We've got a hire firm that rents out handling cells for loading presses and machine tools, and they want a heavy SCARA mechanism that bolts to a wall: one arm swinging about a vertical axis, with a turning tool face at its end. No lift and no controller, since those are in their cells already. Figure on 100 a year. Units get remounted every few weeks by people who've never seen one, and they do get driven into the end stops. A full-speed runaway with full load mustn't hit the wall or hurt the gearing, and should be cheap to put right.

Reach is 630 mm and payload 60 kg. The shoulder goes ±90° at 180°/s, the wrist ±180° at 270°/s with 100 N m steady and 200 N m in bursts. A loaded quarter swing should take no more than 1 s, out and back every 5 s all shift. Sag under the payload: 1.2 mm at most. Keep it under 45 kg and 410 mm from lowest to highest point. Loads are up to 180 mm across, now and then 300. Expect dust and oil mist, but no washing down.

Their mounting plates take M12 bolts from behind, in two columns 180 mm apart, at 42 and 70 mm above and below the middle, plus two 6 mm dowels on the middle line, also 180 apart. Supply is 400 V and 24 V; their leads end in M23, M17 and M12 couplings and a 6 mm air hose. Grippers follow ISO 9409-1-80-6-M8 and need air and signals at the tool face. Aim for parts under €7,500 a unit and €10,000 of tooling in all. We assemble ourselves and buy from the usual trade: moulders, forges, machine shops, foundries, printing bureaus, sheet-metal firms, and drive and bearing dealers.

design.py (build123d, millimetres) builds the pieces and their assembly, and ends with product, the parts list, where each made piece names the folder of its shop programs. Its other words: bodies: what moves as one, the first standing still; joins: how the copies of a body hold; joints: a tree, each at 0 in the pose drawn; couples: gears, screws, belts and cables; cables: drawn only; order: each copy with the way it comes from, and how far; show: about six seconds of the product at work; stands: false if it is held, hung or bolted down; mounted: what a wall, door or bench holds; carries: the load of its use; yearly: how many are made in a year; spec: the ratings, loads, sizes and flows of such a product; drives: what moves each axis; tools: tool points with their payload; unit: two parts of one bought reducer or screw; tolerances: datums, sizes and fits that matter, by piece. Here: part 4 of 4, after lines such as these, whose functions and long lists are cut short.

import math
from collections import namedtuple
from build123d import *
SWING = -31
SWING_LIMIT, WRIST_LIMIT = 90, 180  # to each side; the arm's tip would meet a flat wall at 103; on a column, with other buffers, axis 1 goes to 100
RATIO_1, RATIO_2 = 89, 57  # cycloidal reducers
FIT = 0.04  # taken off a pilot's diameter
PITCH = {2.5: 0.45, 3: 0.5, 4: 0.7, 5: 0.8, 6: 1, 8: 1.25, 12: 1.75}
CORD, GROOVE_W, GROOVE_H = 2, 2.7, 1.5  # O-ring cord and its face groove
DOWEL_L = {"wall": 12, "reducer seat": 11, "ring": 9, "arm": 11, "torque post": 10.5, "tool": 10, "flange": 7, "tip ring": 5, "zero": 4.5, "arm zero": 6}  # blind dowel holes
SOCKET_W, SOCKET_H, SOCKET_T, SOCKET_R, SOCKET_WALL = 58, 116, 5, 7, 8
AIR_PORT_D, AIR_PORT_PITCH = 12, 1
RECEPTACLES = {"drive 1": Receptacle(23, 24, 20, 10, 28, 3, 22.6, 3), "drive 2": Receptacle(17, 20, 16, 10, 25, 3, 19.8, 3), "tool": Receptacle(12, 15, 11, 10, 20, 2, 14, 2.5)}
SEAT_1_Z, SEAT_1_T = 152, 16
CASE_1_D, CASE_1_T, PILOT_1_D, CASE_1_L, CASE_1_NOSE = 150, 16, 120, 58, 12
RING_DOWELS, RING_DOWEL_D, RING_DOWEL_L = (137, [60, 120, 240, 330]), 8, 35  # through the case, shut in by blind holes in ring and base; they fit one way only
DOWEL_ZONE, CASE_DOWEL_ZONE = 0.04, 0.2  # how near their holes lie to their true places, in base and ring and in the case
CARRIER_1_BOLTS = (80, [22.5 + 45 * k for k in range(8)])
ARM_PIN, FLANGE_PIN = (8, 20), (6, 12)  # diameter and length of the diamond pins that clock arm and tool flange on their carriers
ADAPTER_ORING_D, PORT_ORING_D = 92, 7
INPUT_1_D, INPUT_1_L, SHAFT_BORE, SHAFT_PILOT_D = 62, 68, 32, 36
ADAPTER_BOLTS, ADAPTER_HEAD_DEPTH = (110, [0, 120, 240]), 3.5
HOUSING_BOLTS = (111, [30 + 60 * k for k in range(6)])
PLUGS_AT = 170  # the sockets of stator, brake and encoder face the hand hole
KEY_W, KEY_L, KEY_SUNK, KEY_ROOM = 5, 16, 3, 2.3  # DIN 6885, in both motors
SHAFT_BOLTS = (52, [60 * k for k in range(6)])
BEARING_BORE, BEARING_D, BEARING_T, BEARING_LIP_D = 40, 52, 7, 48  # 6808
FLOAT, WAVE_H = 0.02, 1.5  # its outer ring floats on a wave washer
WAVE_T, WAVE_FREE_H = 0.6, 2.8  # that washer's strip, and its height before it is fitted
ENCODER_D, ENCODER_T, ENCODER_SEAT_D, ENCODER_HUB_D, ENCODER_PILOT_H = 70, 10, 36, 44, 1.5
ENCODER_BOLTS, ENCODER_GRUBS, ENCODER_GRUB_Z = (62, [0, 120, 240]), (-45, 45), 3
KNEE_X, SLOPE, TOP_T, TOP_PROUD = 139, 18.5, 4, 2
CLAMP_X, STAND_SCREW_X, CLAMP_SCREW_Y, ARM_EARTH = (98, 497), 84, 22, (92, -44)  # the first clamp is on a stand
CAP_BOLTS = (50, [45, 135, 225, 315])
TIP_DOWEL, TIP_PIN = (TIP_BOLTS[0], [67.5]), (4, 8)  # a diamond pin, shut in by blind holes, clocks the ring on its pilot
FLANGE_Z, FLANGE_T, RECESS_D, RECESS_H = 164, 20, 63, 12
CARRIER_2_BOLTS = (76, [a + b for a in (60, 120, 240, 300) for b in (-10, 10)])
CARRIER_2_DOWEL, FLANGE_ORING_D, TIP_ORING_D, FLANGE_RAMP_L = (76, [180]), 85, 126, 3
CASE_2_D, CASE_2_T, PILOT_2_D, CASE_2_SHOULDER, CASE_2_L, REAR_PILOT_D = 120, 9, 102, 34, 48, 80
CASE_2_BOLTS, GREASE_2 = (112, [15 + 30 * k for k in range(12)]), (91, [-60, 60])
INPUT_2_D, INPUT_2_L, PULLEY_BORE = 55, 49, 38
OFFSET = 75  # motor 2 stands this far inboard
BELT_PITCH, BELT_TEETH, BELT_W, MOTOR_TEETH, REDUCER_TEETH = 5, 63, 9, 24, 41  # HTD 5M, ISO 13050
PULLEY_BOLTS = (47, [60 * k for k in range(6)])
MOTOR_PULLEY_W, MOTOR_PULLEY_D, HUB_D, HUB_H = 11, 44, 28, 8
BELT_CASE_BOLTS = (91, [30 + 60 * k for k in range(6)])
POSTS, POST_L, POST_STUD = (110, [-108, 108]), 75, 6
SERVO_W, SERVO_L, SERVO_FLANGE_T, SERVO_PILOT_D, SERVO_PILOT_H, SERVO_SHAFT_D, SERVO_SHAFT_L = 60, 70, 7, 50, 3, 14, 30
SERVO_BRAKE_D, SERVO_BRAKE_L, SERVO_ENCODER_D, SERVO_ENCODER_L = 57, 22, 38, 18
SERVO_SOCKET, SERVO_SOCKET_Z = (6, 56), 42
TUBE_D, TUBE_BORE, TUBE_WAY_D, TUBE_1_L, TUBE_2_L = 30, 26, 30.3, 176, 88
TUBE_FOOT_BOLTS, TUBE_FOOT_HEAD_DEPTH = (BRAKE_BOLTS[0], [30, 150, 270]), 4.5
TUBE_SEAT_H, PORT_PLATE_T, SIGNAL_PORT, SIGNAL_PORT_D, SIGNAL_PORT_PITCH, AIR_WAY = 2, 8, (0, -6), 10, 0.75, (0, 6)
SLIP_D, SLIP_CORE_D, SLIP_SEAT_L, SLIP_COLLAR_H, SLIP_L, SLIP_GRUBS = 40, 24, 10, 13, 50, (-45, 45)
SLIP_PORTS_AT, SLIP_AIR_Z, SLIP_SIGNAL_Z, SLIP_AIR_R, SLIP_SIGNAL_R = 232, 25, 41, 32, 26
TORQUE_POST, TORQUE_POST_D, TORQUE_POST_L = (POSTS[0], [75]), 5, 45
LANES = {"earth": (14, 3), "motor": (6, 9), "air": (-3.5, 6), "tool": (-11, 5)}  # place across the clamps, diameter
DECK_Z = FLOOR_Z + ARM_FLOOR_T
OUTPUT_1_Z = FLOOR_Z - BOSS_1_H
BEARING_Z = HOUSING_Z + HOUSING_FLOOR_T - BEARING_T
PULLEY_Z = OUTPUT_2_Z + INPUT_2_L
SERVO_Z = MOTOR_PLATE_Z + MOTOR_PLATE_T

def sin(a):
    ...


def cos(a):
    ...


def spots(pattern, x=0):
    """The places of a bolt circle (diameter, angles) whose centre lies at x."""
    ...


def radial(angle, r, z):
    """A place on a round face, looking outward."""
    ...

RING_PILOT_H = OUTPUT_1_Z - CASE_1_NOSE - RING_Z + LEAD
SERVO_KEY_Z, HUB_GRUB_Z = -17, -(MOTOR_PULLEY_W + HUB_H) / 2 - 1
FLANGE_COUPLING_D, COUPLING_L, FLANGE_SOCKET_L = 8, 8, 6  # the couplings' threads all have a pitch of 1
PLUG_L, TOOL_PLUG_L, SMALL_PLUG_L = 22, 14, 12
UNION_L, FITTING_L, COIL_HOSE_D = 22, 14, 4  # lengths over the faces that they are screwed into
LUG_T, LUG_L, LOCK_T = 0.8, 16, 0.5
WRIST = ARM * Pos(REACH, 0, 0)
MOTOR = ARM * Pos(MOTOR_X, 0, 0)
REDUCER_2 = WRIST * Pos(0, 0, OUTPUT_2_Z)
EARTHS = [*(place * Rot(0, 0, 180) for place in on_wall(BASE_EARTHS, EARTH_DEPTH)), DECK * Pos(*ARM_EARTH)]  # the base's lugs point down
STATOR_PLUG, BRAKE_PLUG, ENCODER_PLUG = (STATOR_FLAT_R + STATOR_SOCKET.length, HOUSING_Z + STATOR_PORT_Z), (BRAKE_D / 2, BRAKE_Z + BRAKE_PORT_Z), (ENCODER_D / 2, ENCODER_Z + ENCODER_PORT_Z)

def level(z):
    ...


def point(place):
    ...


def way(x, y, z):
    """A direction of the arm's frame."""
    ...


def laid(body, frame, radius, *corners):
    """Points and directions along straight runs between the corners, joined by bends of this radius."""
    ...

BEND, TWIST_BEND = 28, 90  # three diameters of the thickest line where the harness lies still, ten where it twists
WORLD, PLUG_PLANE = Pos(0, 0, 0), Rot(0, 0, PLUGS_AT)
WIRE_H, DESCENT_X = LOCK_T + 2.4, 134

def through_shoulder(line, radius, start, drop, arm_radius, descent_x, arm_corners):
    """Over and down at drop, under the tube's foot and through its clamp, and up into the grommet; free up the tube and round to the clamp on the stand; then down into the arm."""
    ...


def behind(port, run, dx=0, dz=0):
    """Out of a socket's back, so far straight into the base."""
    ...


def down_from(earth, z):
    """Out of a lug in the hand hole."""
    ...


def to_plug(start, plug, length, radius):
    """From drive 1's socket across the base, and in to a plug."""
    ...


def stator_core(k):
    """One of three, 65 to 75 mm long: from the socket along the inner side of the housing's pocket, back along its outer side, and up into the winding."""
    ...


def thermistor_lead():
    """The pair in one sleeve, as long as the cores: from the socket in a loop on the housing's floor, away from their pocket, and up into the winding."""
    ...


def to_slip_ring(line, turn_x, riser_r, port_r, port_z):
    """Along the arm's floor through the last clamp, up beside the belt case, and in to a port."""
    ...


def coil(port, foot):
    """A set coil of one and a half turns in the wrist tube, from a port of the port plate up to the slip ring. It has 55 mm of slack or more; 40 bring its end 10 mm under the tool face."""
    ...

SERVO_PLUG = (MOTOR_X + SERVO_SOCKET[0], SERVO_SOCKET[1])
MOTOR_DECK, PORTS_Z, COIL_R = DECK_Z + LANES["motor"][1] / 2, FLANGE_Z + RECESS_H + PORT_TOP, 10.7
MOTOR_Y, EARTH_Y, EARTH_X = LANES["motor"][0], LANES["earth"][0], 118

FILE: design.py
# Supply: the drives, their fuses, the 24 V supply and the two-channel stop (controlled stop, then torque off, brakes shut) are in the customer's cabinet.
# Each drive trips on its motor's thermistor. The robot works in a guarded cell.
#   400 V 3-phase, drive 1, 2.4 A rated, 7.2 A peak: Motor socket (M23) > power lead 4G1 with the thermistor pair > Motor plug-1 > Stator socket > three cores and the thermistor's lead > Shoulder stator
#   400 V 3-phase, drive 2, 1.8 A rated, 5.4 A peak: Servo socket (M17) > hybrid cable 4G0.75 > Motor plug-2 > Servo stator
#   24 V, brake output of drive 1, 0.6 A: Motor socket > brake lead 2 x 0.5 > Brake plug > Brake body; of drive 2, 0.3 A: hybrid cable > Servo brake
#   9 V, encoder input of drive 1, 0.15 A: Motor socket > encoder lead > Signal plug-1 > Encoder head; of drive 2, with the thermistor: hybrid cable > Servo encoder
#   24 V tool supply and signals, 1.5 A: Tool socket (M12) > tool cable 8 x 0.25 > Tool plug > slip ring > coiled lead > Signal plug-2 > Flange socket
#   Air, 6 bar: Air port > hose > the slip ring's rotary union > coiled hose > Flange air port
#   Earth, 2.5 mm2: Motor socket > Earth lug-2 on the base; Earth lug-1 on the base > Earth lug-3 on the arm; each motor by its own cable's earth core
#   The lines through axis 1 are made for 360 degrees of twist a metre and moving bends of ten diameters. They are clamped with the arm at mid-range.
#   From the grommet to the clamp on the stand they are free for 0.29 m, 0.15 straight and 0.14 at R90: 90 degrees ask 310 a metre, 100 ask 345. Nothing twists in axis 2.
cables = [
    {"d": 7, "finish": "orange rubber", "through": to_plug(behind("drive 1", 7.5, 2, 5), STATOR_PLUG, PLUG_L, 21)},
    *[{"d": 2, "finish": "black rubber", "through": stator_core(k)} for k in range(3)],
    {"d": 4, "finish": "black rubber", "through": to_plug(behind("drive 1", 7.5, -5.5), BRAKE_PLUG, SMALL_PLUG_L, 16)},
    {"d": 5, "finish": "green rubber", "through": to_plug(behind("drive 1", 7.5, -2, -5.5), ENCODER_PLUG, SMALL_PLUG_L, 16)},
    {"d": LANES["motor"][1], "finish": "orange rubber",
     "through": through_shoulder("motor", BEND, behind("drive 2", 48), -76, BEND, DESCENT_X,
                                 [(DESCENT_X, MOTOR_Y, MOTOR_DECK), (CLAMP_X[1] + 20, MOTOR_Y, MOTOR_DECK), (*SERVO_PLUG, MOTOR_DECK), (*SERVO_PLUG, SERVO_Z + SERVO_SOCKET_Z - PLUG_L)])},
    {"d": LANES["air"][1], "finish": "blue plastic",
     "through": through_shoulder("air", 18.5, behind("air", 66), -74, 20, DESCENT_X, to_slip_ring("air", CLAMP_X[1] + 25, 75, SLIP_AIR_R, SLIP_AIR_Z))},
    {"d": COIL_HOSE_D, "finish": "blue plastic", "through": coil(AIR_WAY, PORTS_Z + FITTING_L)},
    {"d": LANES["tool"][1], "finish": "grey rubber",
     "through": through_shoulder("tool", 16, behind("tool", 66), -80, 18, DESCENT_X, to_slip_ring("tool", CLAMP_X[1] + 19, 88, SLIP_SIGNAL_R + TOOL_PLUG_L, SLIP_SIGNAL_Z))},
    {"d": 3.5, "finish": "grey rubber", "through": coil(SIGNAL_PORT, PORTS_Z + FLANGE_SOCKET_L + SMALL_PLUG_L)},
    {"d": LANES["earth"][1], "finish": "yellow rubber",
     "through": through_shoulder("earth", 10, down_from(EARTHS[0], 68), -66, 10, EARTH_X,
                                 [(EARTH_X, EARTH_Y, DECK_Z + 30), (EARTH_X + 4, ARM_EARTH[1], DECK_Z + 30), (EARTH_X + 4, ARM_EARTH[1], DECK_Z + WIRE_H),
                                  (ARM_EARTH[0] + LUG_L, ARM_EARTH[1], DECK_Z + WIRE_H)])},
    {"d": LANES["earth"][1], "finish": "yellow rubber", "through": laid("base", WORLD, 10, *behind("drive 1", 29.5, 5.5, -3), *down_from(EARTHS[1], 40)[::-1])},
    {"d": 1.6, "finish": "white plastic", "through": thermistor_lead()},
]


# ---- Product
def copies(name, last, first=1):
    return [f"{name}-{k}" for k in range(first, last + 1)]


def made(folder, material, finish):
    return {"folder": folder, "material": material, "finish": finish}


def unit(name, finish, grams, material="steel", **more):
    return {"bought": name, "finish": finish, "material": material, "grams": grams, **more}


def standard(name, finish="blackened steel"):
    return {"bought": name, "finish": finish}


def oring(bore_d):
    return standard(f"ORING {bore_d:g}x{CORD}", "black rubber")


def threads(m, places, z0, z1, male=False, pitch=None):
    return [{"male": male, "d": m, "pitch": pitch or PITCH[m], "from": [x, y, z0], "to": [x, y, z1]} for x, y in places]


def base_socket(port, kind, grams):
    size = RECEPTACLES[port]
    return unit(f"M{size.barrel} {kind}, flange receptacle {size.flange} mm square, with male coupling thread", "zinc", grams, "zinc",
                threads=threads(size.barrel, [(0, 0)], size.length, size.length - COUPLING_L, True, 1))


def cross_threads(m, angles, outside, bore_d, z):
    """Threads for set screws."""
    return [{"male": False, "d": m, "pitch": PITCH[m], "from": point(radial(a, outside / 2, z)), "to": point(radial(a, bore_d / 2, z))} for a in angles]


def spacer(length, grams):
    return unit(f"hexagon spacer M4 x {length}, male and female", "zinc steel", grams, threads=threads(4, [(0, 0)], 0, -POST_STUD, True) + threads(4, [(0, 0)], length, length - 10))


def diamond_pin(size, grams):
    return unit("hardened and ground diamond dowel pin {} x {}, shank p6, head f7".format(*size), "steel", grams)


def dowel_pattern(face_z, pilot_z, pilot_d, hole_z, way=1, **band):
    """The ring dowels' four holes, placed from the seating face and the pilot; way is -1 on a piece that is drawn upside down."""
    holes = [{"at": [round(x, 2), round(way * y, 2), hole_z], **band} for x, y in spots(RING_DOWELS)]
    return {"datums": [[-RING_DOWELS[0] / 2, 0, face_z], [pilot_d / 2, 0, pilot_z], holes[0]["at"]], "features": holes}


def put(names, direction, travel):
    return {"put": names, "from": direction, "travel": travel}


ABOVE, BELOW, BEHIND, FAR_SIDE, OFF_SLOPE = [0, 0, 1], [0, 0, -1], [-1, 0, 0], [0, 1, 0], way(-sin(SLOPE), 0, cos(SLOPE))
ALU, SHEET, ARM_GREY, BRIGHT = "aluminium 6061-T6", "aluminium 5052-H32", "#c3c7d2 paint", "stainless steel"
GEAR_1 = f"hollow cycloidal reducer {CASE_1_D} mm, {RATIO_1}:1, 270 N m, with main bearings for 1160 N m"
GEAR_2 = f"hollow cycloidal reducer {CASE_2_D} mm, {RATIO_2}:1, 120 N m, with crossed roller bearing for 690 N m"
MOTOR_1 = "frameless servo motor 94 mm, 400 V 1.1 kW, 3.5 N m, 3000 rpm, with thermistor"
MOTOR_2 = "servo motor 60 mm, 400 V 600 W, 1.27 N m, 4500 rpm, with 24 V brake and multi-turn absolute encoder"
BRAKE, ENCODER, FOOT_BEARING = "spring-applied hollow brake 24 V 14 W, 5 N m", "hollow multi-turn absolute encoder 70 mm, 9 V", "ball bearing 6808 2RS, 40 x 52 x 7"
SLIP_UNIT = "slip ring with rotary union, 8 ways of 30 V 2 A and one air way of 10 bar, with coiled lead and hose"
REDUCER_1_PARTS = ["Reducer 1 case-1", "Reducer 1 carrier-1", "Reducer 1 input-1", *copies("Reducer 1 disc", 2), *copies("Reducer 1 outer ring", 2), *copies("Reducer 1 inner ring", 2),
                   "Reducer 1 inner seal-1"]
REDUCER_2_PARTS = ["Reducer 2 case-1", "Reducer 2 carrier-1", "Reducer 2 input-1", *copies("Reducer 2 disc", 2), "Reducer 2 outer ring-1", "Reducer 2 inner ring-1",
                   "Reducer 2 inner seal-1", "Reducer 2 rear seal-1"]
SERVO_PARTS = ["Servo case-1", "Servo stator-1", "Servo rotor-1", "Servo brake-1", "Servo encoder-1"]
WALLS, WEBS = ["Left wall-1", "Right wall-1"], ["Shoulder rib-1", *copies("Bulkhead", 2)]
PAYLOAD, OUTWARD = 60, [round(cos(PLUGS_AT), 3), round(sin(PLUGS_AT), 3), 0]
TOOL_POINT = point(WRIST * level(FLANGE_Z))

product = {
    "name": "Wall-mounted two-axis SCARA mechanism, 630 mm, 60 kg",
    "yearly": 100,
    "pieces": {
        "Base": made("base", "cast iron", "#0c0c0d paint"),
        "Rear cover": made("rear_cover", "stainless steel 304", "stainless steel"),
        "Socket plate": made("socket_plate", ALU, "#0c0c0d paint"),
        "Hatch cover": made("hatch_cover", SHEET, "#0c0c0d paint"),
        "Bottom cover": made("bottom_cover", SHEET, "#0c0c0d paint"),
        "Shoulder ring": made("shoulder_ring", "alloy steel 42CrMo4", "zinc steel"),
        "Motor adapter": made("motor_adapter", ALU, "aluminium"),
        "Motor housing": made("motor_housing", ALU, "aluminium"),
        "Rotor shaft": made("rotor_shaft", "alloy steel 42CrMo4", "steel"),
        "Rotor spacer": made("rotor_spacer", "steel C45", "steel"),
        "Shoulder tube": made("shoulder_tube", ALU, "black anodised aluminium"),
        "Tube foot": made("tube_foot", "PA12", "black plastic"),
        "Tube bush": made("tube_bush", "acetal (POM)", "black plastic"),
        "Left buffer": made("left_buffer", ALU, "aluminium"),
        "Right buffer": made("right_buffer", ALU, "aluminium"),
        "Arm floor": made("arm_floor", ALU, ARM_GREY),
        "Left wall": made("left_wall", SHEET, ARM_GREY),
        "Right wall": made("right_wall", SHEET, ARM_GREY),
        "Bulkhead": made("bulkhead", SHEET, ARM_GREY),
        "Shoulder rib": made("shoulder_rib", SHEET, ARM_GREY),
        "Arm top": made("arm_top", SHEET, ARM_GREY),
        "Shoulder lid": made("shoulder_lid", "PA12", "#3c3c3e plastic"),
        "Hood": made("hood", "PA12", "#1a1a1b plastic"),
        "Hood collar": made("hood_collar", "PA12", "#1a1a1b plastic"),
        "Motor cap": made("motor_cap", ALU, "aluminium"),
        "Tip ring": made("tip_ring", "steel C45", "blackened steel"),
        "Tool flange": made("tool_flange", "alloy steel 42CrMo4", "blackened steel"),
        "Wrist tube": made("wrist_tube", ALU, "black anodised aluminium"),
        "Port plate": made("port_plate", ALU, "black anodised aluminium"),
        "Belt case": made("belt_case", ALU, "aluminium"),
        "Motor plate": made("motor_plate", "steel C45", "blackened steel"),
        "Reducer pulley": made("reducer_pulley", ALU, "dark grey anodised aluminium"),
        "Cable clamp": made("cable_clamp", "PA12", "black plastic"),
        "Clamp stand": made("clamp_stand", "PA12", "black plastic"),

        "Reducer 1 case": unit(GEAR_1, "blackened steel", 1850, threads=threads(4, spots(HOUSING_BOLTS), CASE_1_L, CASE_1_L - 12) + threads(3, spots(ADAPTER_BOLTS), CASE_1_L, CASE_1_L - 9)),
        "Reducer 1 carrier": unit(GEAR_1, "steel", 1350, threads=threads(8, spots(CARRIER_1_BOLTS), 0, 13)),
        "Reducer 1 input": unit(GEAR_1, "steel", 490, threads=threads(4, spots(SHAFT_BOLTS), INPUT_1_L, INPUT_1_L - 10)),
        "Reducer 1 disc": unit(GEAR_1, "steel", 300),
        "Reducer 1 outer ring": unit(GEAR_1, "steel", 65),
        "Reducer 1 inner ring": unit(GEAR_1, "steel", 85),
        "Reducer 1 inner seal": unit(GEAR_1, "brown rubber", 9, "rubber FKM"),
        "Reducer 2 case": unit(GEAR_2, "blackened steel", 1000,
                               threads=threads(4, spots(BELT_CASE_BOLTS), CASE_2_SHOULDER, CASE_2_SHOULDER - 10) + threads(6, spots(GREASE_2), CASE_2_SHOULDER, CASE_2_SHOULDER - 7)),
        "Reducer 2 carrier": unit(GEAR_2, "steel", 620, threads=threads(5, spots(CARRIER_2_BOLTS), 0, 8.6)),
        "Reducer 2 input": unit(GEAR_2, "steel", 260, threads=threads(4, spots(PULLEY_BOLTS), INPUT_2_L, INPUT_2_L - 9.5)),
        "Reducer 2 disc": unit(GEAR_2, "steel", 130),
        "Reducer 2 outer ring": unit(GEAR_2, "steel", 70),
        "Reducer 2 inner ring": unit(GEAR_2, "steel", 95),
        "Reducer 2 inner seal": unit(GEAR_2, "brown rubber", 10, "rubber FKM"),
        "Reducer 2 rear seal": unit(GEAR_2, "brown rubber", 19, "rubber FKM"),
        "Shoulder stator": unit(MOTOR_1, "copper", 1050),
        "Shoulder rotor": unit(MOTOR_1, "steel", 240),
        "Brake body": unit(BRAKE, "blackened steel", 560, threads=threads(3, spots(ENCODER_BOLTS), ENCODER_PILOT_H, ENCODER_PILOT_H + 7) + threads(4, spots(TUBE_FOOT_BOLTS), 0, 9)),
        "Brake disc": unit(BRAKE, "steel", 100),
        "Encoder head": unit(ENCODER, "black plastic", 55, "aluminium"),
        "Encoder ring": unit(ENCODER, "steel", 45, threads=cross_threads(3, ENCODER_GRUBS, ENCODER_HUB_D, ENCODER_SEAT_D, ENCODER_GRUB_Z)),
        "Foot bearing outer ring": unit(FOOT_BEARING, "steel", 16),
        "Foot bearing inner ring": unit(FOOT_BEARING, "steel", 17),
        "Servo case": unit(MOTOR_2, "black paint", 400, "aluminium"),
        "Servo stator": unit(MOTOR_2, "copper", 510),
        "Servo rotor": unit(MOTOR_2, "steel", 360),
        "Servo brake": unit(MOTOR_2, "black paint", 330, threads=threads(3, spots(CAP_BOLTS), SERVO_BRAKE_L, SERVO_BRAKE_L - 8)),
        "Servo encoder": unit(MOTOR_2, "dark grey plastic", 50, "aluminium"),
        "Motor pulley": unit(f"flanged timing pulley {MOTOR_TEETH}-5M-{BELT_W:02}, bore {SERVO_SHAFT_D} with keyway", "steel", 115, threads=cross_threads(4, [0], HUB_D, SERVO_SHAFT_D + 2 * KEY_ROOM, HUB_GRUB_Z)),
        "Belt": unit(f"timing belt HTD {BELT_TEETH * BELT_PITCH}-5M-{BELT_W}, glass cord", "black rubber", 11, "rubber"),
        "Slip ring rotor": unit(SLIP_UNIT, "aluminium", 70, "aluminium", threads=cross_threads(4, SLIP_GRUBS, SLIP_D, TUBE_D, SLIP_SEAT_L / 2)),
        "Slip ring stator": unit(SLIP_UNIT, "black paint", 110, "aluminium"),
        "Key": unit("parallel key DIN 6885 A 5 x 5 x 16", "steel", 3),
        "Output seal": unit("shaft seal 100 x 115 x 9", "#1c1ca8 rubber", 40, "rubber NBR"),
        "Input seal": unit("shaft seal 62 x 80 x 8", "brown rubber", 25, "rubber FKM"),
        "Cap seal": unit("V-ring 65 A, for shafts of 63 to 68 mm", "black rubber", 9, "rubber NBR"),
        "Shoulder O-ring": oring(PILOT_1_D),
        "Adapter O-ring": oring(ADAPTER_ORING_D),
        "Port O-ring": oring(PORT_ORING_D),
        "Pilot O-ring": oring(PILOT_2_D - 2 * GROOVE_H),
        "Tip O-ring": oring(TIP_ORING_D),
        "Flange O-ring": oring(FLANGE_ORING_D),
        "Wave washer": unit(f"wave spring washer for a {BEARING_D} mm bearing, four waves, {WAVE_T} thick, {WAVE_FREE_H} high when free, 60 N at {WAVE_H}", "blackened steel", 1, "spring steel", flexible=True),
        "Arm washer": unit("heavy washer DIN 7349 M8, hardened", "blackened steel", 9),
        "Earth washer": unit("serrated lock washer DIN 6798 A M4", BRIGHT, 0.2, "stainless steel 304"),
        "Motor socket": base_socket("drive 1", "hybrid motor socket, 630 V 20 A", 55),
        "Servo socket": base_socket("drive 2", "hybrid motor socket, 630 V 14 A", 30),
        "Tool socket": base_socket("tool", "signal socket, 8 poles, 30 V 2 A", 16),
        "Stator socket": unit("keyed motor socket, 630 V 14 A, flange receptacle 20 mm square", "zinc", 12, "zinc"),
        "Air port": unit("push-in bulkhead union M12 x 1 for 6 mm hose", "black plastic", 12, "brass", threads=threads(AIR_PORT_D, [(0, 0)], 0, -SOCKET_T, True, AIR_PORT_PITCH)),
        "Motor plug": unit("keyed hybrid motor plug, 630 V 14 A", "zinc", 25, "zinc"),
        "Tool plug": unit("keyed signal plug, 8 poles, 30 V 2 A", "black plastic", 6, "PA6"),
        "Signal plug": unit("keyed miniature signal plug, 8 poles, 30 V 1.5 A", "black plastic", 2, "PA6"),
        "Brake plug": unit("keyed miniature plug, 2 poles, 30 V 3 A", "black plastic", 2, "PA6"),
        "Flange socket": unit("M8 signal feed-through, 8 poles, 30 V 1.5 A, with M10 x 0.75 panel thread", "black plastic", 6, "brass",
                              threads=threads(SIGNAL_PORT_D, [(0, 0)], 0, -PORT_PLATE_T, True, SIGNAL_PORT_PITCH) + threads(FLANGE_COUPLING_D, [(0, 0)], -PORT_PLATE_T, COUPLING_L - PORT_PLATE_T, False, 1)),
        "Flange air port": unit("push-in air fitting M5 with sealing ring, for 4 mm hose", "black plastic", 3, "brass", threads=threads(5, [(0, 0)], 0, -3.5, True)),
        "Earth lug": unit("ring terminal M4 for 2.5 mm2", "tin", 1, "copper"),
        "Harness grommet": unit(f"slit multi-hole grommet for a {TUBE_BORE} mm bore, lines of 9, 6, 5 and 3 mm", "black rubber", 5, "rubber NBR"),
        "Hood post": spacer(POST_L, 24),
        "Ring dowel": unit(f"hardened dowel pin ISO 8734 {RING_DOWEL_D} m6 x {RING_DOWEL_L}", "steel", 14),
        "Arm dowel": diamond_pin(ARM_PIN, 6),
        "Flange dowel": diamond_pin(FLANGE_PIN, 2),
        "Tip dowel": diamond_pin(TIP_PIN, 0.7),
        "Torque post": standard(f"ISO2338 {TORQUE_POST_D}x{TORQUE_POST_L}", "steel"),
        "Insert": standard("INSERT M4x6", "brass"),
        "Motor plate washer": standard("ISO7089 M4", "zinc steel"),
        "Clinch nut": standard("CLINCH M4", BRIGHT),
        # The screws of both drives go in with threadlocker, the grease plugs with thread sealant; the reducers' screws are class 12.9.
        "Grease plug": standard("ISO4026 M6x6"),
        "Motor pulley screw": standard("ISO4026 M4x5"),
        "Slip ring screw": standard("ISO4026 M4x5"),
        "Encoder ring screw": standard("ISO4026 M3x4"),
        "Rear cover screw": standard("ISO7380 M4x8", BRIGHT),
        "Cover screw": standard("ISO7380 M4x10"),
        "Hood screw": standard("ISO7380 M4x12"),
        "Fitting screw": standard("ISO7380 M4x8", BRIGHT),
        "Port plate screw": standard("ISO10642 M3x10"),
        "Socket plate screw": standard("ISO10642 M4x12", BRIGHT),
        "Hatch cover screw": standard("ISO10642 M4x12", BRIGHT),
        "Motor socket screw": standard("ISO4762 M3x8", BRIGHT),
        "Small socket screw": standard("ISO4762 M2.5x6", BRIGHT),
        "Bottom cover screw": standard("ISO10642 M4x10"),
        "Tip ring screw": standard("ISO4762 M5x16", BRIGHT),
        "Earth screw": standard("ISO4762 M4x6", BRIGHT),
        "Cap screw": standard("ISO4762 M3x25", BRIGHT),
        "Clamp screw": standard("ISO4762 M4x14"),
        "Stand screw": standard("ISO4762 M4x12"),
        "Buffer screw": standard("ISO4762 M4x16"),
        "Adapter screw": standard("ISO4762 M3x12"),
        "Tube foot screw": standard("ISO4762 M4x25"),
        "Reducer 1 screw": standard("ISO4762 M6x35"),
        "Housing screw": standard("ISO4762 M4x25"),
        "Rotor shaft screw": standard("ISO4762 M4x12"),
        "Brake screw": standard("ISO4762 M4x25"),
        "Encoder screw": standard("ISO4762 M3x16"),
        "Arm screw": standard("ISO4762 M8x30"),
        "Tube screw": standard("ISO4762 M3x10"),
        "Reducer 2 screw": standard("ISO4762 M5x20"),
        "Flange screw": standard("ISO4762 M5x20"),
        "Belt case screw": standard("ISO4762 M4x16"),
        "Pulley screw": standard("ISO4762 M4x20"),
        "Motor plate screw": standard("ISO4762 M4x14"),
        "Servo screw": standard("ISO4762 M5x12"),
    },
    "bodies": {
        "base": ["Base-1"],
        "arm": ["Arm floor-1", *WALLS, *WEBS, "Arm top-1", *copies("Clinch nut", 8), *copies("Fitting screw", 2),
                "Reducer 1 carrier-1", *copies("Reducer 1 disc", 2), *copies("Reducer 1 inner ring", 2), "Reducer 1 inner seal-1",
                *copies("Arm screw", 8), *copies("Arm washer", 8), "Arm dowel-1", *copies("Port O-ring", 2), *copies("Grease plug", 4),
                "Left buffer-1", "Right buffer-1", *copies("Buffer screw", 4), "Tube bush-1", *copies("Tube screw", 3), "Clamp stand-1", *copies("Insert", 4, 3), *copies("Stand screw", 2),
                *copies("Cable clamp", 3, 2), *copies("Clamp screw", 6, 3), "Earth washer-3", "Earth lug-3", "Earth screw-3", "Shoulder lid-1", *copies("Cover screw", 6),
                "Reducer 2 case-1", "Reducer 2 outer ring-1", "Reducer 2 rear seal-1", *copies("Reducer 2 screw", 12),
                "Tip ring-1", "Tip dowel-1", *copies("Tip ring screw", 8), "Output seal-2", "Pilot O-ring-1", "Tip O-ring-1",
                "Belt case-1", *copies("Belt case screw", 6), "Belt-1", "Motor plate-1", *copies("Motor plate washer", 4), *copies("Motor plate screw", 4),
                "Servo case-1", "Servo stator-1", "Servo brake-1", "Servo encoder-1", *copies("Servo screw", 4), "Motor plug-2",
                "Slip ring stator-1", "Tool plug-1", "Torque post-1",
                *copies("Hood post", 2), "Hood-1", *copies("Hood screw", 2), "Hood collar-1", "Motor cap-1", "Cap seal-1", *copies("Cap screw", 4)],
        "flange": ["Tool flange-1", "Reducer 2 carrier-1", *copies("Reducer 2 disc", 2), "Reducer 2 inner ring-1", "Reducer 2 inner seal-1", *copies("Flange screw", 8), "Flange dowel-1", "Flange O-ring-1",
                   "Wrist tube-1", "Slip ring rotor-1", *copies("Slip ring screw", 2), "Port plate-1", *copies("Port plate screw", 3), "Flange socket-1", "Signal plug-2", "Flange air port-1"],
        "rotor 1": ["Rotor shaft-1", "Reducer 1 input-1", *copies("Rotor shaft screw", 6), "Key-1", "Shoulder rotor-1", "Rotor spacer-1", "Foot bearing inner ring-1", "Brake disc-1",
                    "Encoder ring-1", *copies("Encoder ring screw", 2)],
        "pulley": ["Reducer pulley-1", "Reducer 2 input-1", *copies("Pulley screw", 6)],
        "rotor 2": ["Servo rotor-1", "Key-2", "Motor pulley-1", "Motor pulley screw-1"],
    },
    "joins": [
        *[["Arm floor-1", other, "weld"] for other in WALLS + WEBS],  # TIG fillets; round shoulder and tip they lie outside only
        *[[wall, other, "weld"] for wall in WALLS for other in WEBS + ["Arm top-1"]],
        ["Left wall-1", "Right wall-1", "weld"],
        *[[nut, "Arm top-1", "press"] for nut in copies("Clinch nut", 8)],
        *[[insert, "Tube foot-1", "press"] for insert in copies("Insert", 2)],
        *[[insert, "Clamp stand-1", "press"] for insert in copies("Insert", 4, 3)],
        ["Harness grommet-1", "Shoulder tube-1", "press"],
        ["Shoulder stator-1", "Motor housing-1", "glue"],  # epoxy, as frameless motors are fitted
        ["Shoulder tube-1", "Tube foot-1", "glue"],  # epoxy
        ["Wrist tube-1", "Tool flange-1", "glue"],  # epoxy
        ["Foot bearing inner ring-1", "Rotor shaft-1", "press"],
        ["Key-1", "Rotor shaft-1", "press"],
        ["Key-2", "Servo rotor-1", "press"],
        *[[dowel, "Base-1", "press"] for dowel in copies("Ring dowel", 4)],
        ["Arm dowel-1", "Arm floor-1", "press"],  # a keyed punch clocks each diamond pin; the anvil reaches the floor through the lid's opening
        ["Flange dowel-1", "Tool flange-1", "press"],
        ["Tip dowel-1", "Arm floor-1", "press"],
        # Seals and the torque post's m6 pin have their maker's oversize but are drawn at the size of their seats
        ["Output seal-1", "Shoulder ring-1", "press"],
        ["Output seal-2", "Tip ring-1", "press"],
        ["Input seal-1", "Motor adapter-1", "press"],
        ["Cap seal-1", "Motor cap-1", "press"],
        ["Torque post-1", "Belt case-1", "press"],
        # The plugs are pushed in and locked by their own push-pull sleeves
        ["Motor plug-1", "Stator socket-1", "press"],
        ["Motor plug-2", "Servo case-1", "press"],
        ["Brake plug-1", "Brake body-1", "press"],
        ["Signal plug-1", "Encoder head-1", "press"],
        ["Signal plug-2", "Flange socket-1", "press"],
        ["Tool plug-1", "Slip ring stator-1", "press"],
    ],
    "joints": [
        {"name": "shoulder", "type": "hinge", "on": "base", "moves": "arm", "at": [0, 0, OUTPUT_1_Z], "axis": ABOVE, "range": [-SWING_LIMIT - SWING, SWING_LIMIT - SWING]},
        {"name": "wrist", "type": "hinge", "on": "arm", "moves": "flange", "at": point(REDUCER_2), "axis": ABOVE, "range": [-WRIST_LIMIT, WRIST_LIMIT]},
        {"name": "shoulder rotor", "type": "hinge", "on": "base", "moves": "rotor 1", "at": [0, 0, BEARING_Z], "axis": ABOVE},
        {"name": "wrist pulley", "type": "hinge", "on": "arm", "moves": "pulley", "at": point(WRIST * level(PULLEY_Z)), "axis": ABOVE},
        {"name": "wrist rotor", "type": "hinge", "on": "arm", "moves": "rotor 2", "at": point(MOTOR * level(SERVO_Z)), "axis": ABOVE},
    ],
    "couples": [
        {"follows": "shoulder rotor", "drive": "shoulder", "ratio": -RATIO_1, "between": ["Reducer 1 input-1", "Reducer 1 carrier-1"], "unit": True},
        {"follows": "wrist pulley", "drive": "wrist", "ratio": -RATIO_2, "between": ["Reducer 2 input-1", "Reducer 2 carrier-1"], "unit": True},
        {"follows": "wrist rotor", "drive": "wrist pulley", "between": ["Motor pulley-1", "Reducer pulley-1"], "belt": "Belt-1"},
    ],
    "drives": [
        # 3.5 N m x 89 x 0.85 = 265 N m; 3000 rpm / 89 = 202 degrees a second
        {"joint": "shoulder", "by": ["Shoulder stator-1", "Shoulder rotor-1"], "rated": 250, "peak": 500, "speed": 180, "brake": True},
        # 1.27 N m x 57 x 41 / 24 x 0.83 = 103 N m; 4500 rpm / 97.4 = 277 degrees a second; 471 W at the flange ask 567 of the motor's 600
        {"joint": "wrist", "by": ["Servo stator-1", "Servo rotor-1"], "rated": 100, "peak": 200, "speed": 270, "brake": True},
    ],
    "tools": [{"on": "Tool flange-1", "at": TOOL_POINT, "payload_kg": PAYLOAD}],
    "carries": [{"on": ["Tool flange-1"], "newtons": round(PAYLOAD * 9.81)}],
    "cables": cables,
    # The harness is made up on the socket plate and threaded from its window before grommet and clamps go on; the welded arm is machined and painted before its seals go in. Neither is a step here
    "order": [
        put(["Base-1"], ABOVE, 0),
        *[put(copies(name, 2), BEHIND, 25) for name in ("Earth washer", "Earth lug", "Earth screw")],
        put(copies("Ring dowel", 4), ABOVE, 45),
        {"group": "drive 1", "steps": [
            put(REDUCER_1_PARTS, ABOVE, 0),
            {"group": "adapter", "steps": [put(["Motor adapter-1"], ABOVE, 0), put(["Input seal-1", "Adapter O-ring-1"], ABOVE, 12)]},
            put(["@adapter"], BELOW, 20),
            put(copies("Adapter screw", 3), BELOW, 20),
            put(["Rotor shaft-1"], BELOW, 10),
            put(copies("Rotor shaft screw", 6), BELOW, 105),
            put(["Key-1"], [1, 0, 0], 60),
            put(["Shoulder rotor-1"], BELOW, 80),
            put(["Rotor spacer-1"], BELOW, 50),
            put(["Foot bearing outer ring-1", "Foot bearing inner ring-1"], BELOW, 40),
            {"group": "housing", "steps": [put(["Motor housing-1"], ABOVE, 0), put(["Wave washer-1"], ABOVE, 70), put(["Shoulder stator-1"], ABOVE, 60),
                                           put(["Stator socket-1"], OUTWARD, 10), put(copies("Small socket screw", 8, 5), OUTWARD, 15)]},
            put(["@housing"], BELOW, 100),
            put(copies("Housing screw", 6), BELOW, 90),
            put(["Brake body-1", "Brake disc-1"], BELOW, 30),
            put(copies("Brake screw", 3), BELOW, 40),
            put(["Encoder head-1", "Encoder ring-1"], BELOW, 12),
            put(copies("Encoder screw", 3), BELOW, 20),
            *[put([f"Encoder ring screw-{k + 1}"], point(radial(a, 1, 0)), 45) for k, a in enumerate(ENCODER_GRUBS)]]},
        put(["@drive 1"], ABOVE, 165),
        {"group": "sockets", "steps": [
            put(["Socket plate-1"], ABOVE, 0),
            put(["Motor socket-1", "Servo socket-1", "Tool socket-1", "Air port-1"], FAR_SIDE, 15),
            put([*copies("Motor socket screw", 8), *copies("Small socket screw", 4)], FAR_SIDE, 35)]},
        put(["@sockets"], FAR_SIDE, 60),
        put(copies("Socket plate screw", 4), FAR_SIDE, 60),
        {"put": ["Motor plug-1", "Brake plug-1", "Signal plug-1"], "path": [[60 * v for v in OUTWARD], [-150, 0, 0]]},
        {"group": "shoulder tube", "steps": [put(["Tube foot-1"], ABOVE, 0), put(copies("Insert", 2), BELOW, 8), put(["Shoulder tube-1"], ABOVE, 20)]},
        put(["@shoulder tube"], BELOW, 205),
        put(copies("Tube foot screw", 3), BELOW, 50),
        put(["Shoulder O-ring-1"], ABOVE, 40),
        {"group": "ring", "steps": [put(["Shoulder ring-1"], ABOVE, 0), put(["Output seal-1"], ABOVE, 20)]},
        put(["@ring"], ABOVE, 35),
        put(copies("Reducer 1 screw", 12), ABOVE, 60),
        {"group": "arm", "steps": [
            put(["Arm floor-1"], ABOVE, 0),
            put(WEBS, ABOVE, 10),
            put(["Left wall-1"], way(0, 1, 0), 90),
            put(["Right wall-1"], way(0, -1, 0), 90),
            {"group": "top", "steps": [put(["Arm top-1"], ABOVE, 0), put(copies("Clinch nut", 4), [-v for v in OFF_SLOPE], 5), put(copies("Clinch nut", 8, 5), BELOW, 5)]},
            put(["@top"], ABOVE, 80),
            put(["Arm dowel-1", "Tip dowel-1"], BELOW, 15),
            put([*copies("Port O-ring", 2), "Tip O-ring-1"], BELOW, 12)]},
        put(["@arm"], ABOVE, 45),
        put([*copies("Arm washer", 8), *copies("Grease plug", 2), "Earth washer-3"], ABOVE, 130),
        put(copies("Arm screw", 8), ABOVE, 135),
        *[{"put": [f"{side} buffer-1"], "path": [[0, 0, 31], way(6, -50 * s, 0), [0, 0, 110]]} for side, s in (("Left", 1), ("Right", -1))],
        put([*copies("Buffer screw", 4), "Tube bush-1"], ABOVE, 140),
        {"put": ["Earth lug-3"], "path": [[0, 0, 20], way(-15, 10, 0), [0, 0, 110]]},
        put([*copies("Tube screw", 3), "Earth screw-3"], ABOVE, 130),
        {"group": "reducer 2", "steps": [put(REDUCER_2_PARTS, ABOVE, 0), put(["Pilot O-ring-1"], BELOW, 12), put(copies("Grease plug", 4, 3), ABOVE, 22)]},
        put(["@reducer 2"], ABOVE, 140),
        put(copies("Reducer 2 screw", 12), ABOVE, 135),
        {"group": "tip ring", "steps": [put(["Tip ring-1"], ABOVE, 0), put(["Output seal-2"], BELOW, 18)]},
        put(["@tip ring"], BELOW, 25),
        put(copies("Tip ring screw", 8), BELOW, 30),
        {"group": "tool flange", "steps": [put(["Tool flange-1"], ABOVE, 0), put(["Flange dowel-1", "Flange O-ring-1", "Wrist tube-1"], ABOVE, 12)]},
        put(["@tool flange"], BELOW, 100),
        put(copies("Flange screw", 8), BELOW, 30),
        put(["Harness grommet-1"], BELOW, 55),
        put(["Cable clamp-1"], BELOW, 20),
        put(copies("Clamp screw", 2), BELOW, 25),
        {"group": "stand", "steps": [put(["Clamp stand-1"], ABOVE, 0), put(copies("Insert", 4, 3), ABOVE, 8)]},
        put(["@stand"], ABOVE, 130),
        put(copies("Stand screw", 2), ABOVE, 135),
        put(copies("Cable clamp", 3, 2), ABOVE, 130),
        put(copies("Clamp screw", 6, 3), ABOVE, 130),
        {"group": "belt case", "steps": [put(["Belt case-1"], ABOVE, 0), put(["Torque post-1"], ABOVE, 12)]},
        put(["@belt case"], ABOVE, 110),
        put(copies("Belt case screw", 6), ABOVE, 115),
        put(["Reducer pulley-1"], ABOVE, 95),
        put(copies("Pulley screw", 6), ABOVE, 105),

        {"group": "motor 2", "steps": [
            put(["Motor plate-1"], ABOVE, 0),
            put(SERVO_PARTS, ABOVE, 40),
            put(copies("Servo screw", 4), ABOVE, 115),
            put(["Key-2"], way(1, 0, 0), 35),
            put(["Motor pulley-1"], BELOW, 28),
            put(["Motor pulley screw-1"], way(1, 0, 0), 30),
            {"put": ["Belt-1"], "path": [way(-OFFSET, 0, 0), [0, 0, -25]]}]},
        put(["@motor 2"], ABOVE, 105),
        put(copies("Motor plate washer", 4), ABOVE, 125),
        put(copies("Motor plate screw", 4), ABOVE, 125),
        {"put": ["Motor plug-2"], "path": [[0, 0, -8], way(38, 8, 0), [0, 0, 110]]},
        put(["Slip ring rotor-1", "Slip ring stator-1"], ABOVE, 115),
        *[put([f"Slip ring screw-{k + 1}"], way(cos(a), sin(a), 0), 90) for k, a in enumerate(SLIP_GRUBS)],
        {"put": ["Tool plug-1"], "path": [way(12 * cos(SLIP_PORTS_AT), 12 * sin(SLIP_PORTS_AT), 0), [0, 0, 85]]},
        put(copies("Hood post", 2), ABOVE, 125),
        {"group": "ports", "steps": [put(["Port plate-1"], ABOVE, 0), put(["Flange socket-1", "Flange air port-1"], ABOVE, 20), put(["Signal plug-2"], ABOVE, 16)]},
        put(["@ports"], BELOW, 40),
        put(copies("Port plate screw", 3), BELOW, 20),
        put(["Shoulder lid-1"], ABOVE, 25),
        put(copies("Cover screw", 4), OFF_SLOPE, 12),
        put(["Hood-1"], ABOVE, 130),
        put(["Hood collar-1"], ABOVE, 60),
        put([*copies("Cover screw", 6, 5), *copies("Hood screw", 2), *copies("Fitting screw", 2)], ABOVE, 45),
        {"group": "motor cap", "steps": [put(["Motor cap-1"], ABOVE, 0), put(["Cap seal-1"], BELOW, 25)]},
        put(["@motor cap"], ABOVE, 45),
        put(copies("Cap screw", 4), ABOVE, 30),
        put(["Bottom cover-1", "Hatch cover-1"], BELOW, 10),
        put([*copies("Bottom cover screw", 6), *copies("Hatch cover screw", 4)], BELOW, 15),
        put(["Rear cover-1"], BEHIND, 10),
        put(copies("Rear cover screw", 4), BEHIND, 15),
    ],
    "show": [
        {"move": {"shoulder": -50, "wrist": 50}, "seconds": 1},
        {"move": {"shoulder": 100, "wrist": -100}, "seconds": 2},
        {"move": {"wrist": 90}, "seconds": 1.3},
        {"move": {"shoulder": 0, "wrist": 0}, "seconds": 1.7},
    ],
    # The ring dowels' holes; those of reducer 1 stand so on its order.
    "tolerances": {
        "Base": dowel_pattern(SEAT_1_Z, SEAT_1_Z - SEAT_1_T / 2, PILOT_1_D, SEAT_1_Z - DOWEL_L["reducer seat"] / 2, size="H7", position=DOWEL_ZONE),
        "Shoulder ring": dowel_pattern(0, RING_PILOT_H - 2, PILOT_1_D, DOWEL_L["ring"] / 2, size="H7", position=DOWEL_ZONE),
        "Reducer 1 case": dowel_pattern(OUTPUT_1_Z - SEAT_1_Z, CASE_1_L - SEAT_1_T, PILOT_1_D - FIT, OUTPUT_1_Z - SEAT_1_Z - CASE_1_T / 2, -1, position=CASE_DOWEL_ZONE),
    },
    "stands": False,
    "mounted": ["Base-1"],
    "spec": {
        "grams": 42600,
        "volts": 400,
        "watts": 1700,
        "mates": [["Tool flange-1", "PCD 80"], ["Base-1", "M12"], ["Motor socket-1", "M23x1"], ["Servo socket-1", "M17x1"], ["Tool socket-1", "M12x1"]],
        "loads": [{"on": "Tool flange-1", "newtons": round(PAYLOAD * 9.81), "way": BELOW, "at": TOOL_POINT}, {"joint": "shoulder", "newton_metres": 500}, {"joint": "wrist", "newton_metres": 200}],
    },
}
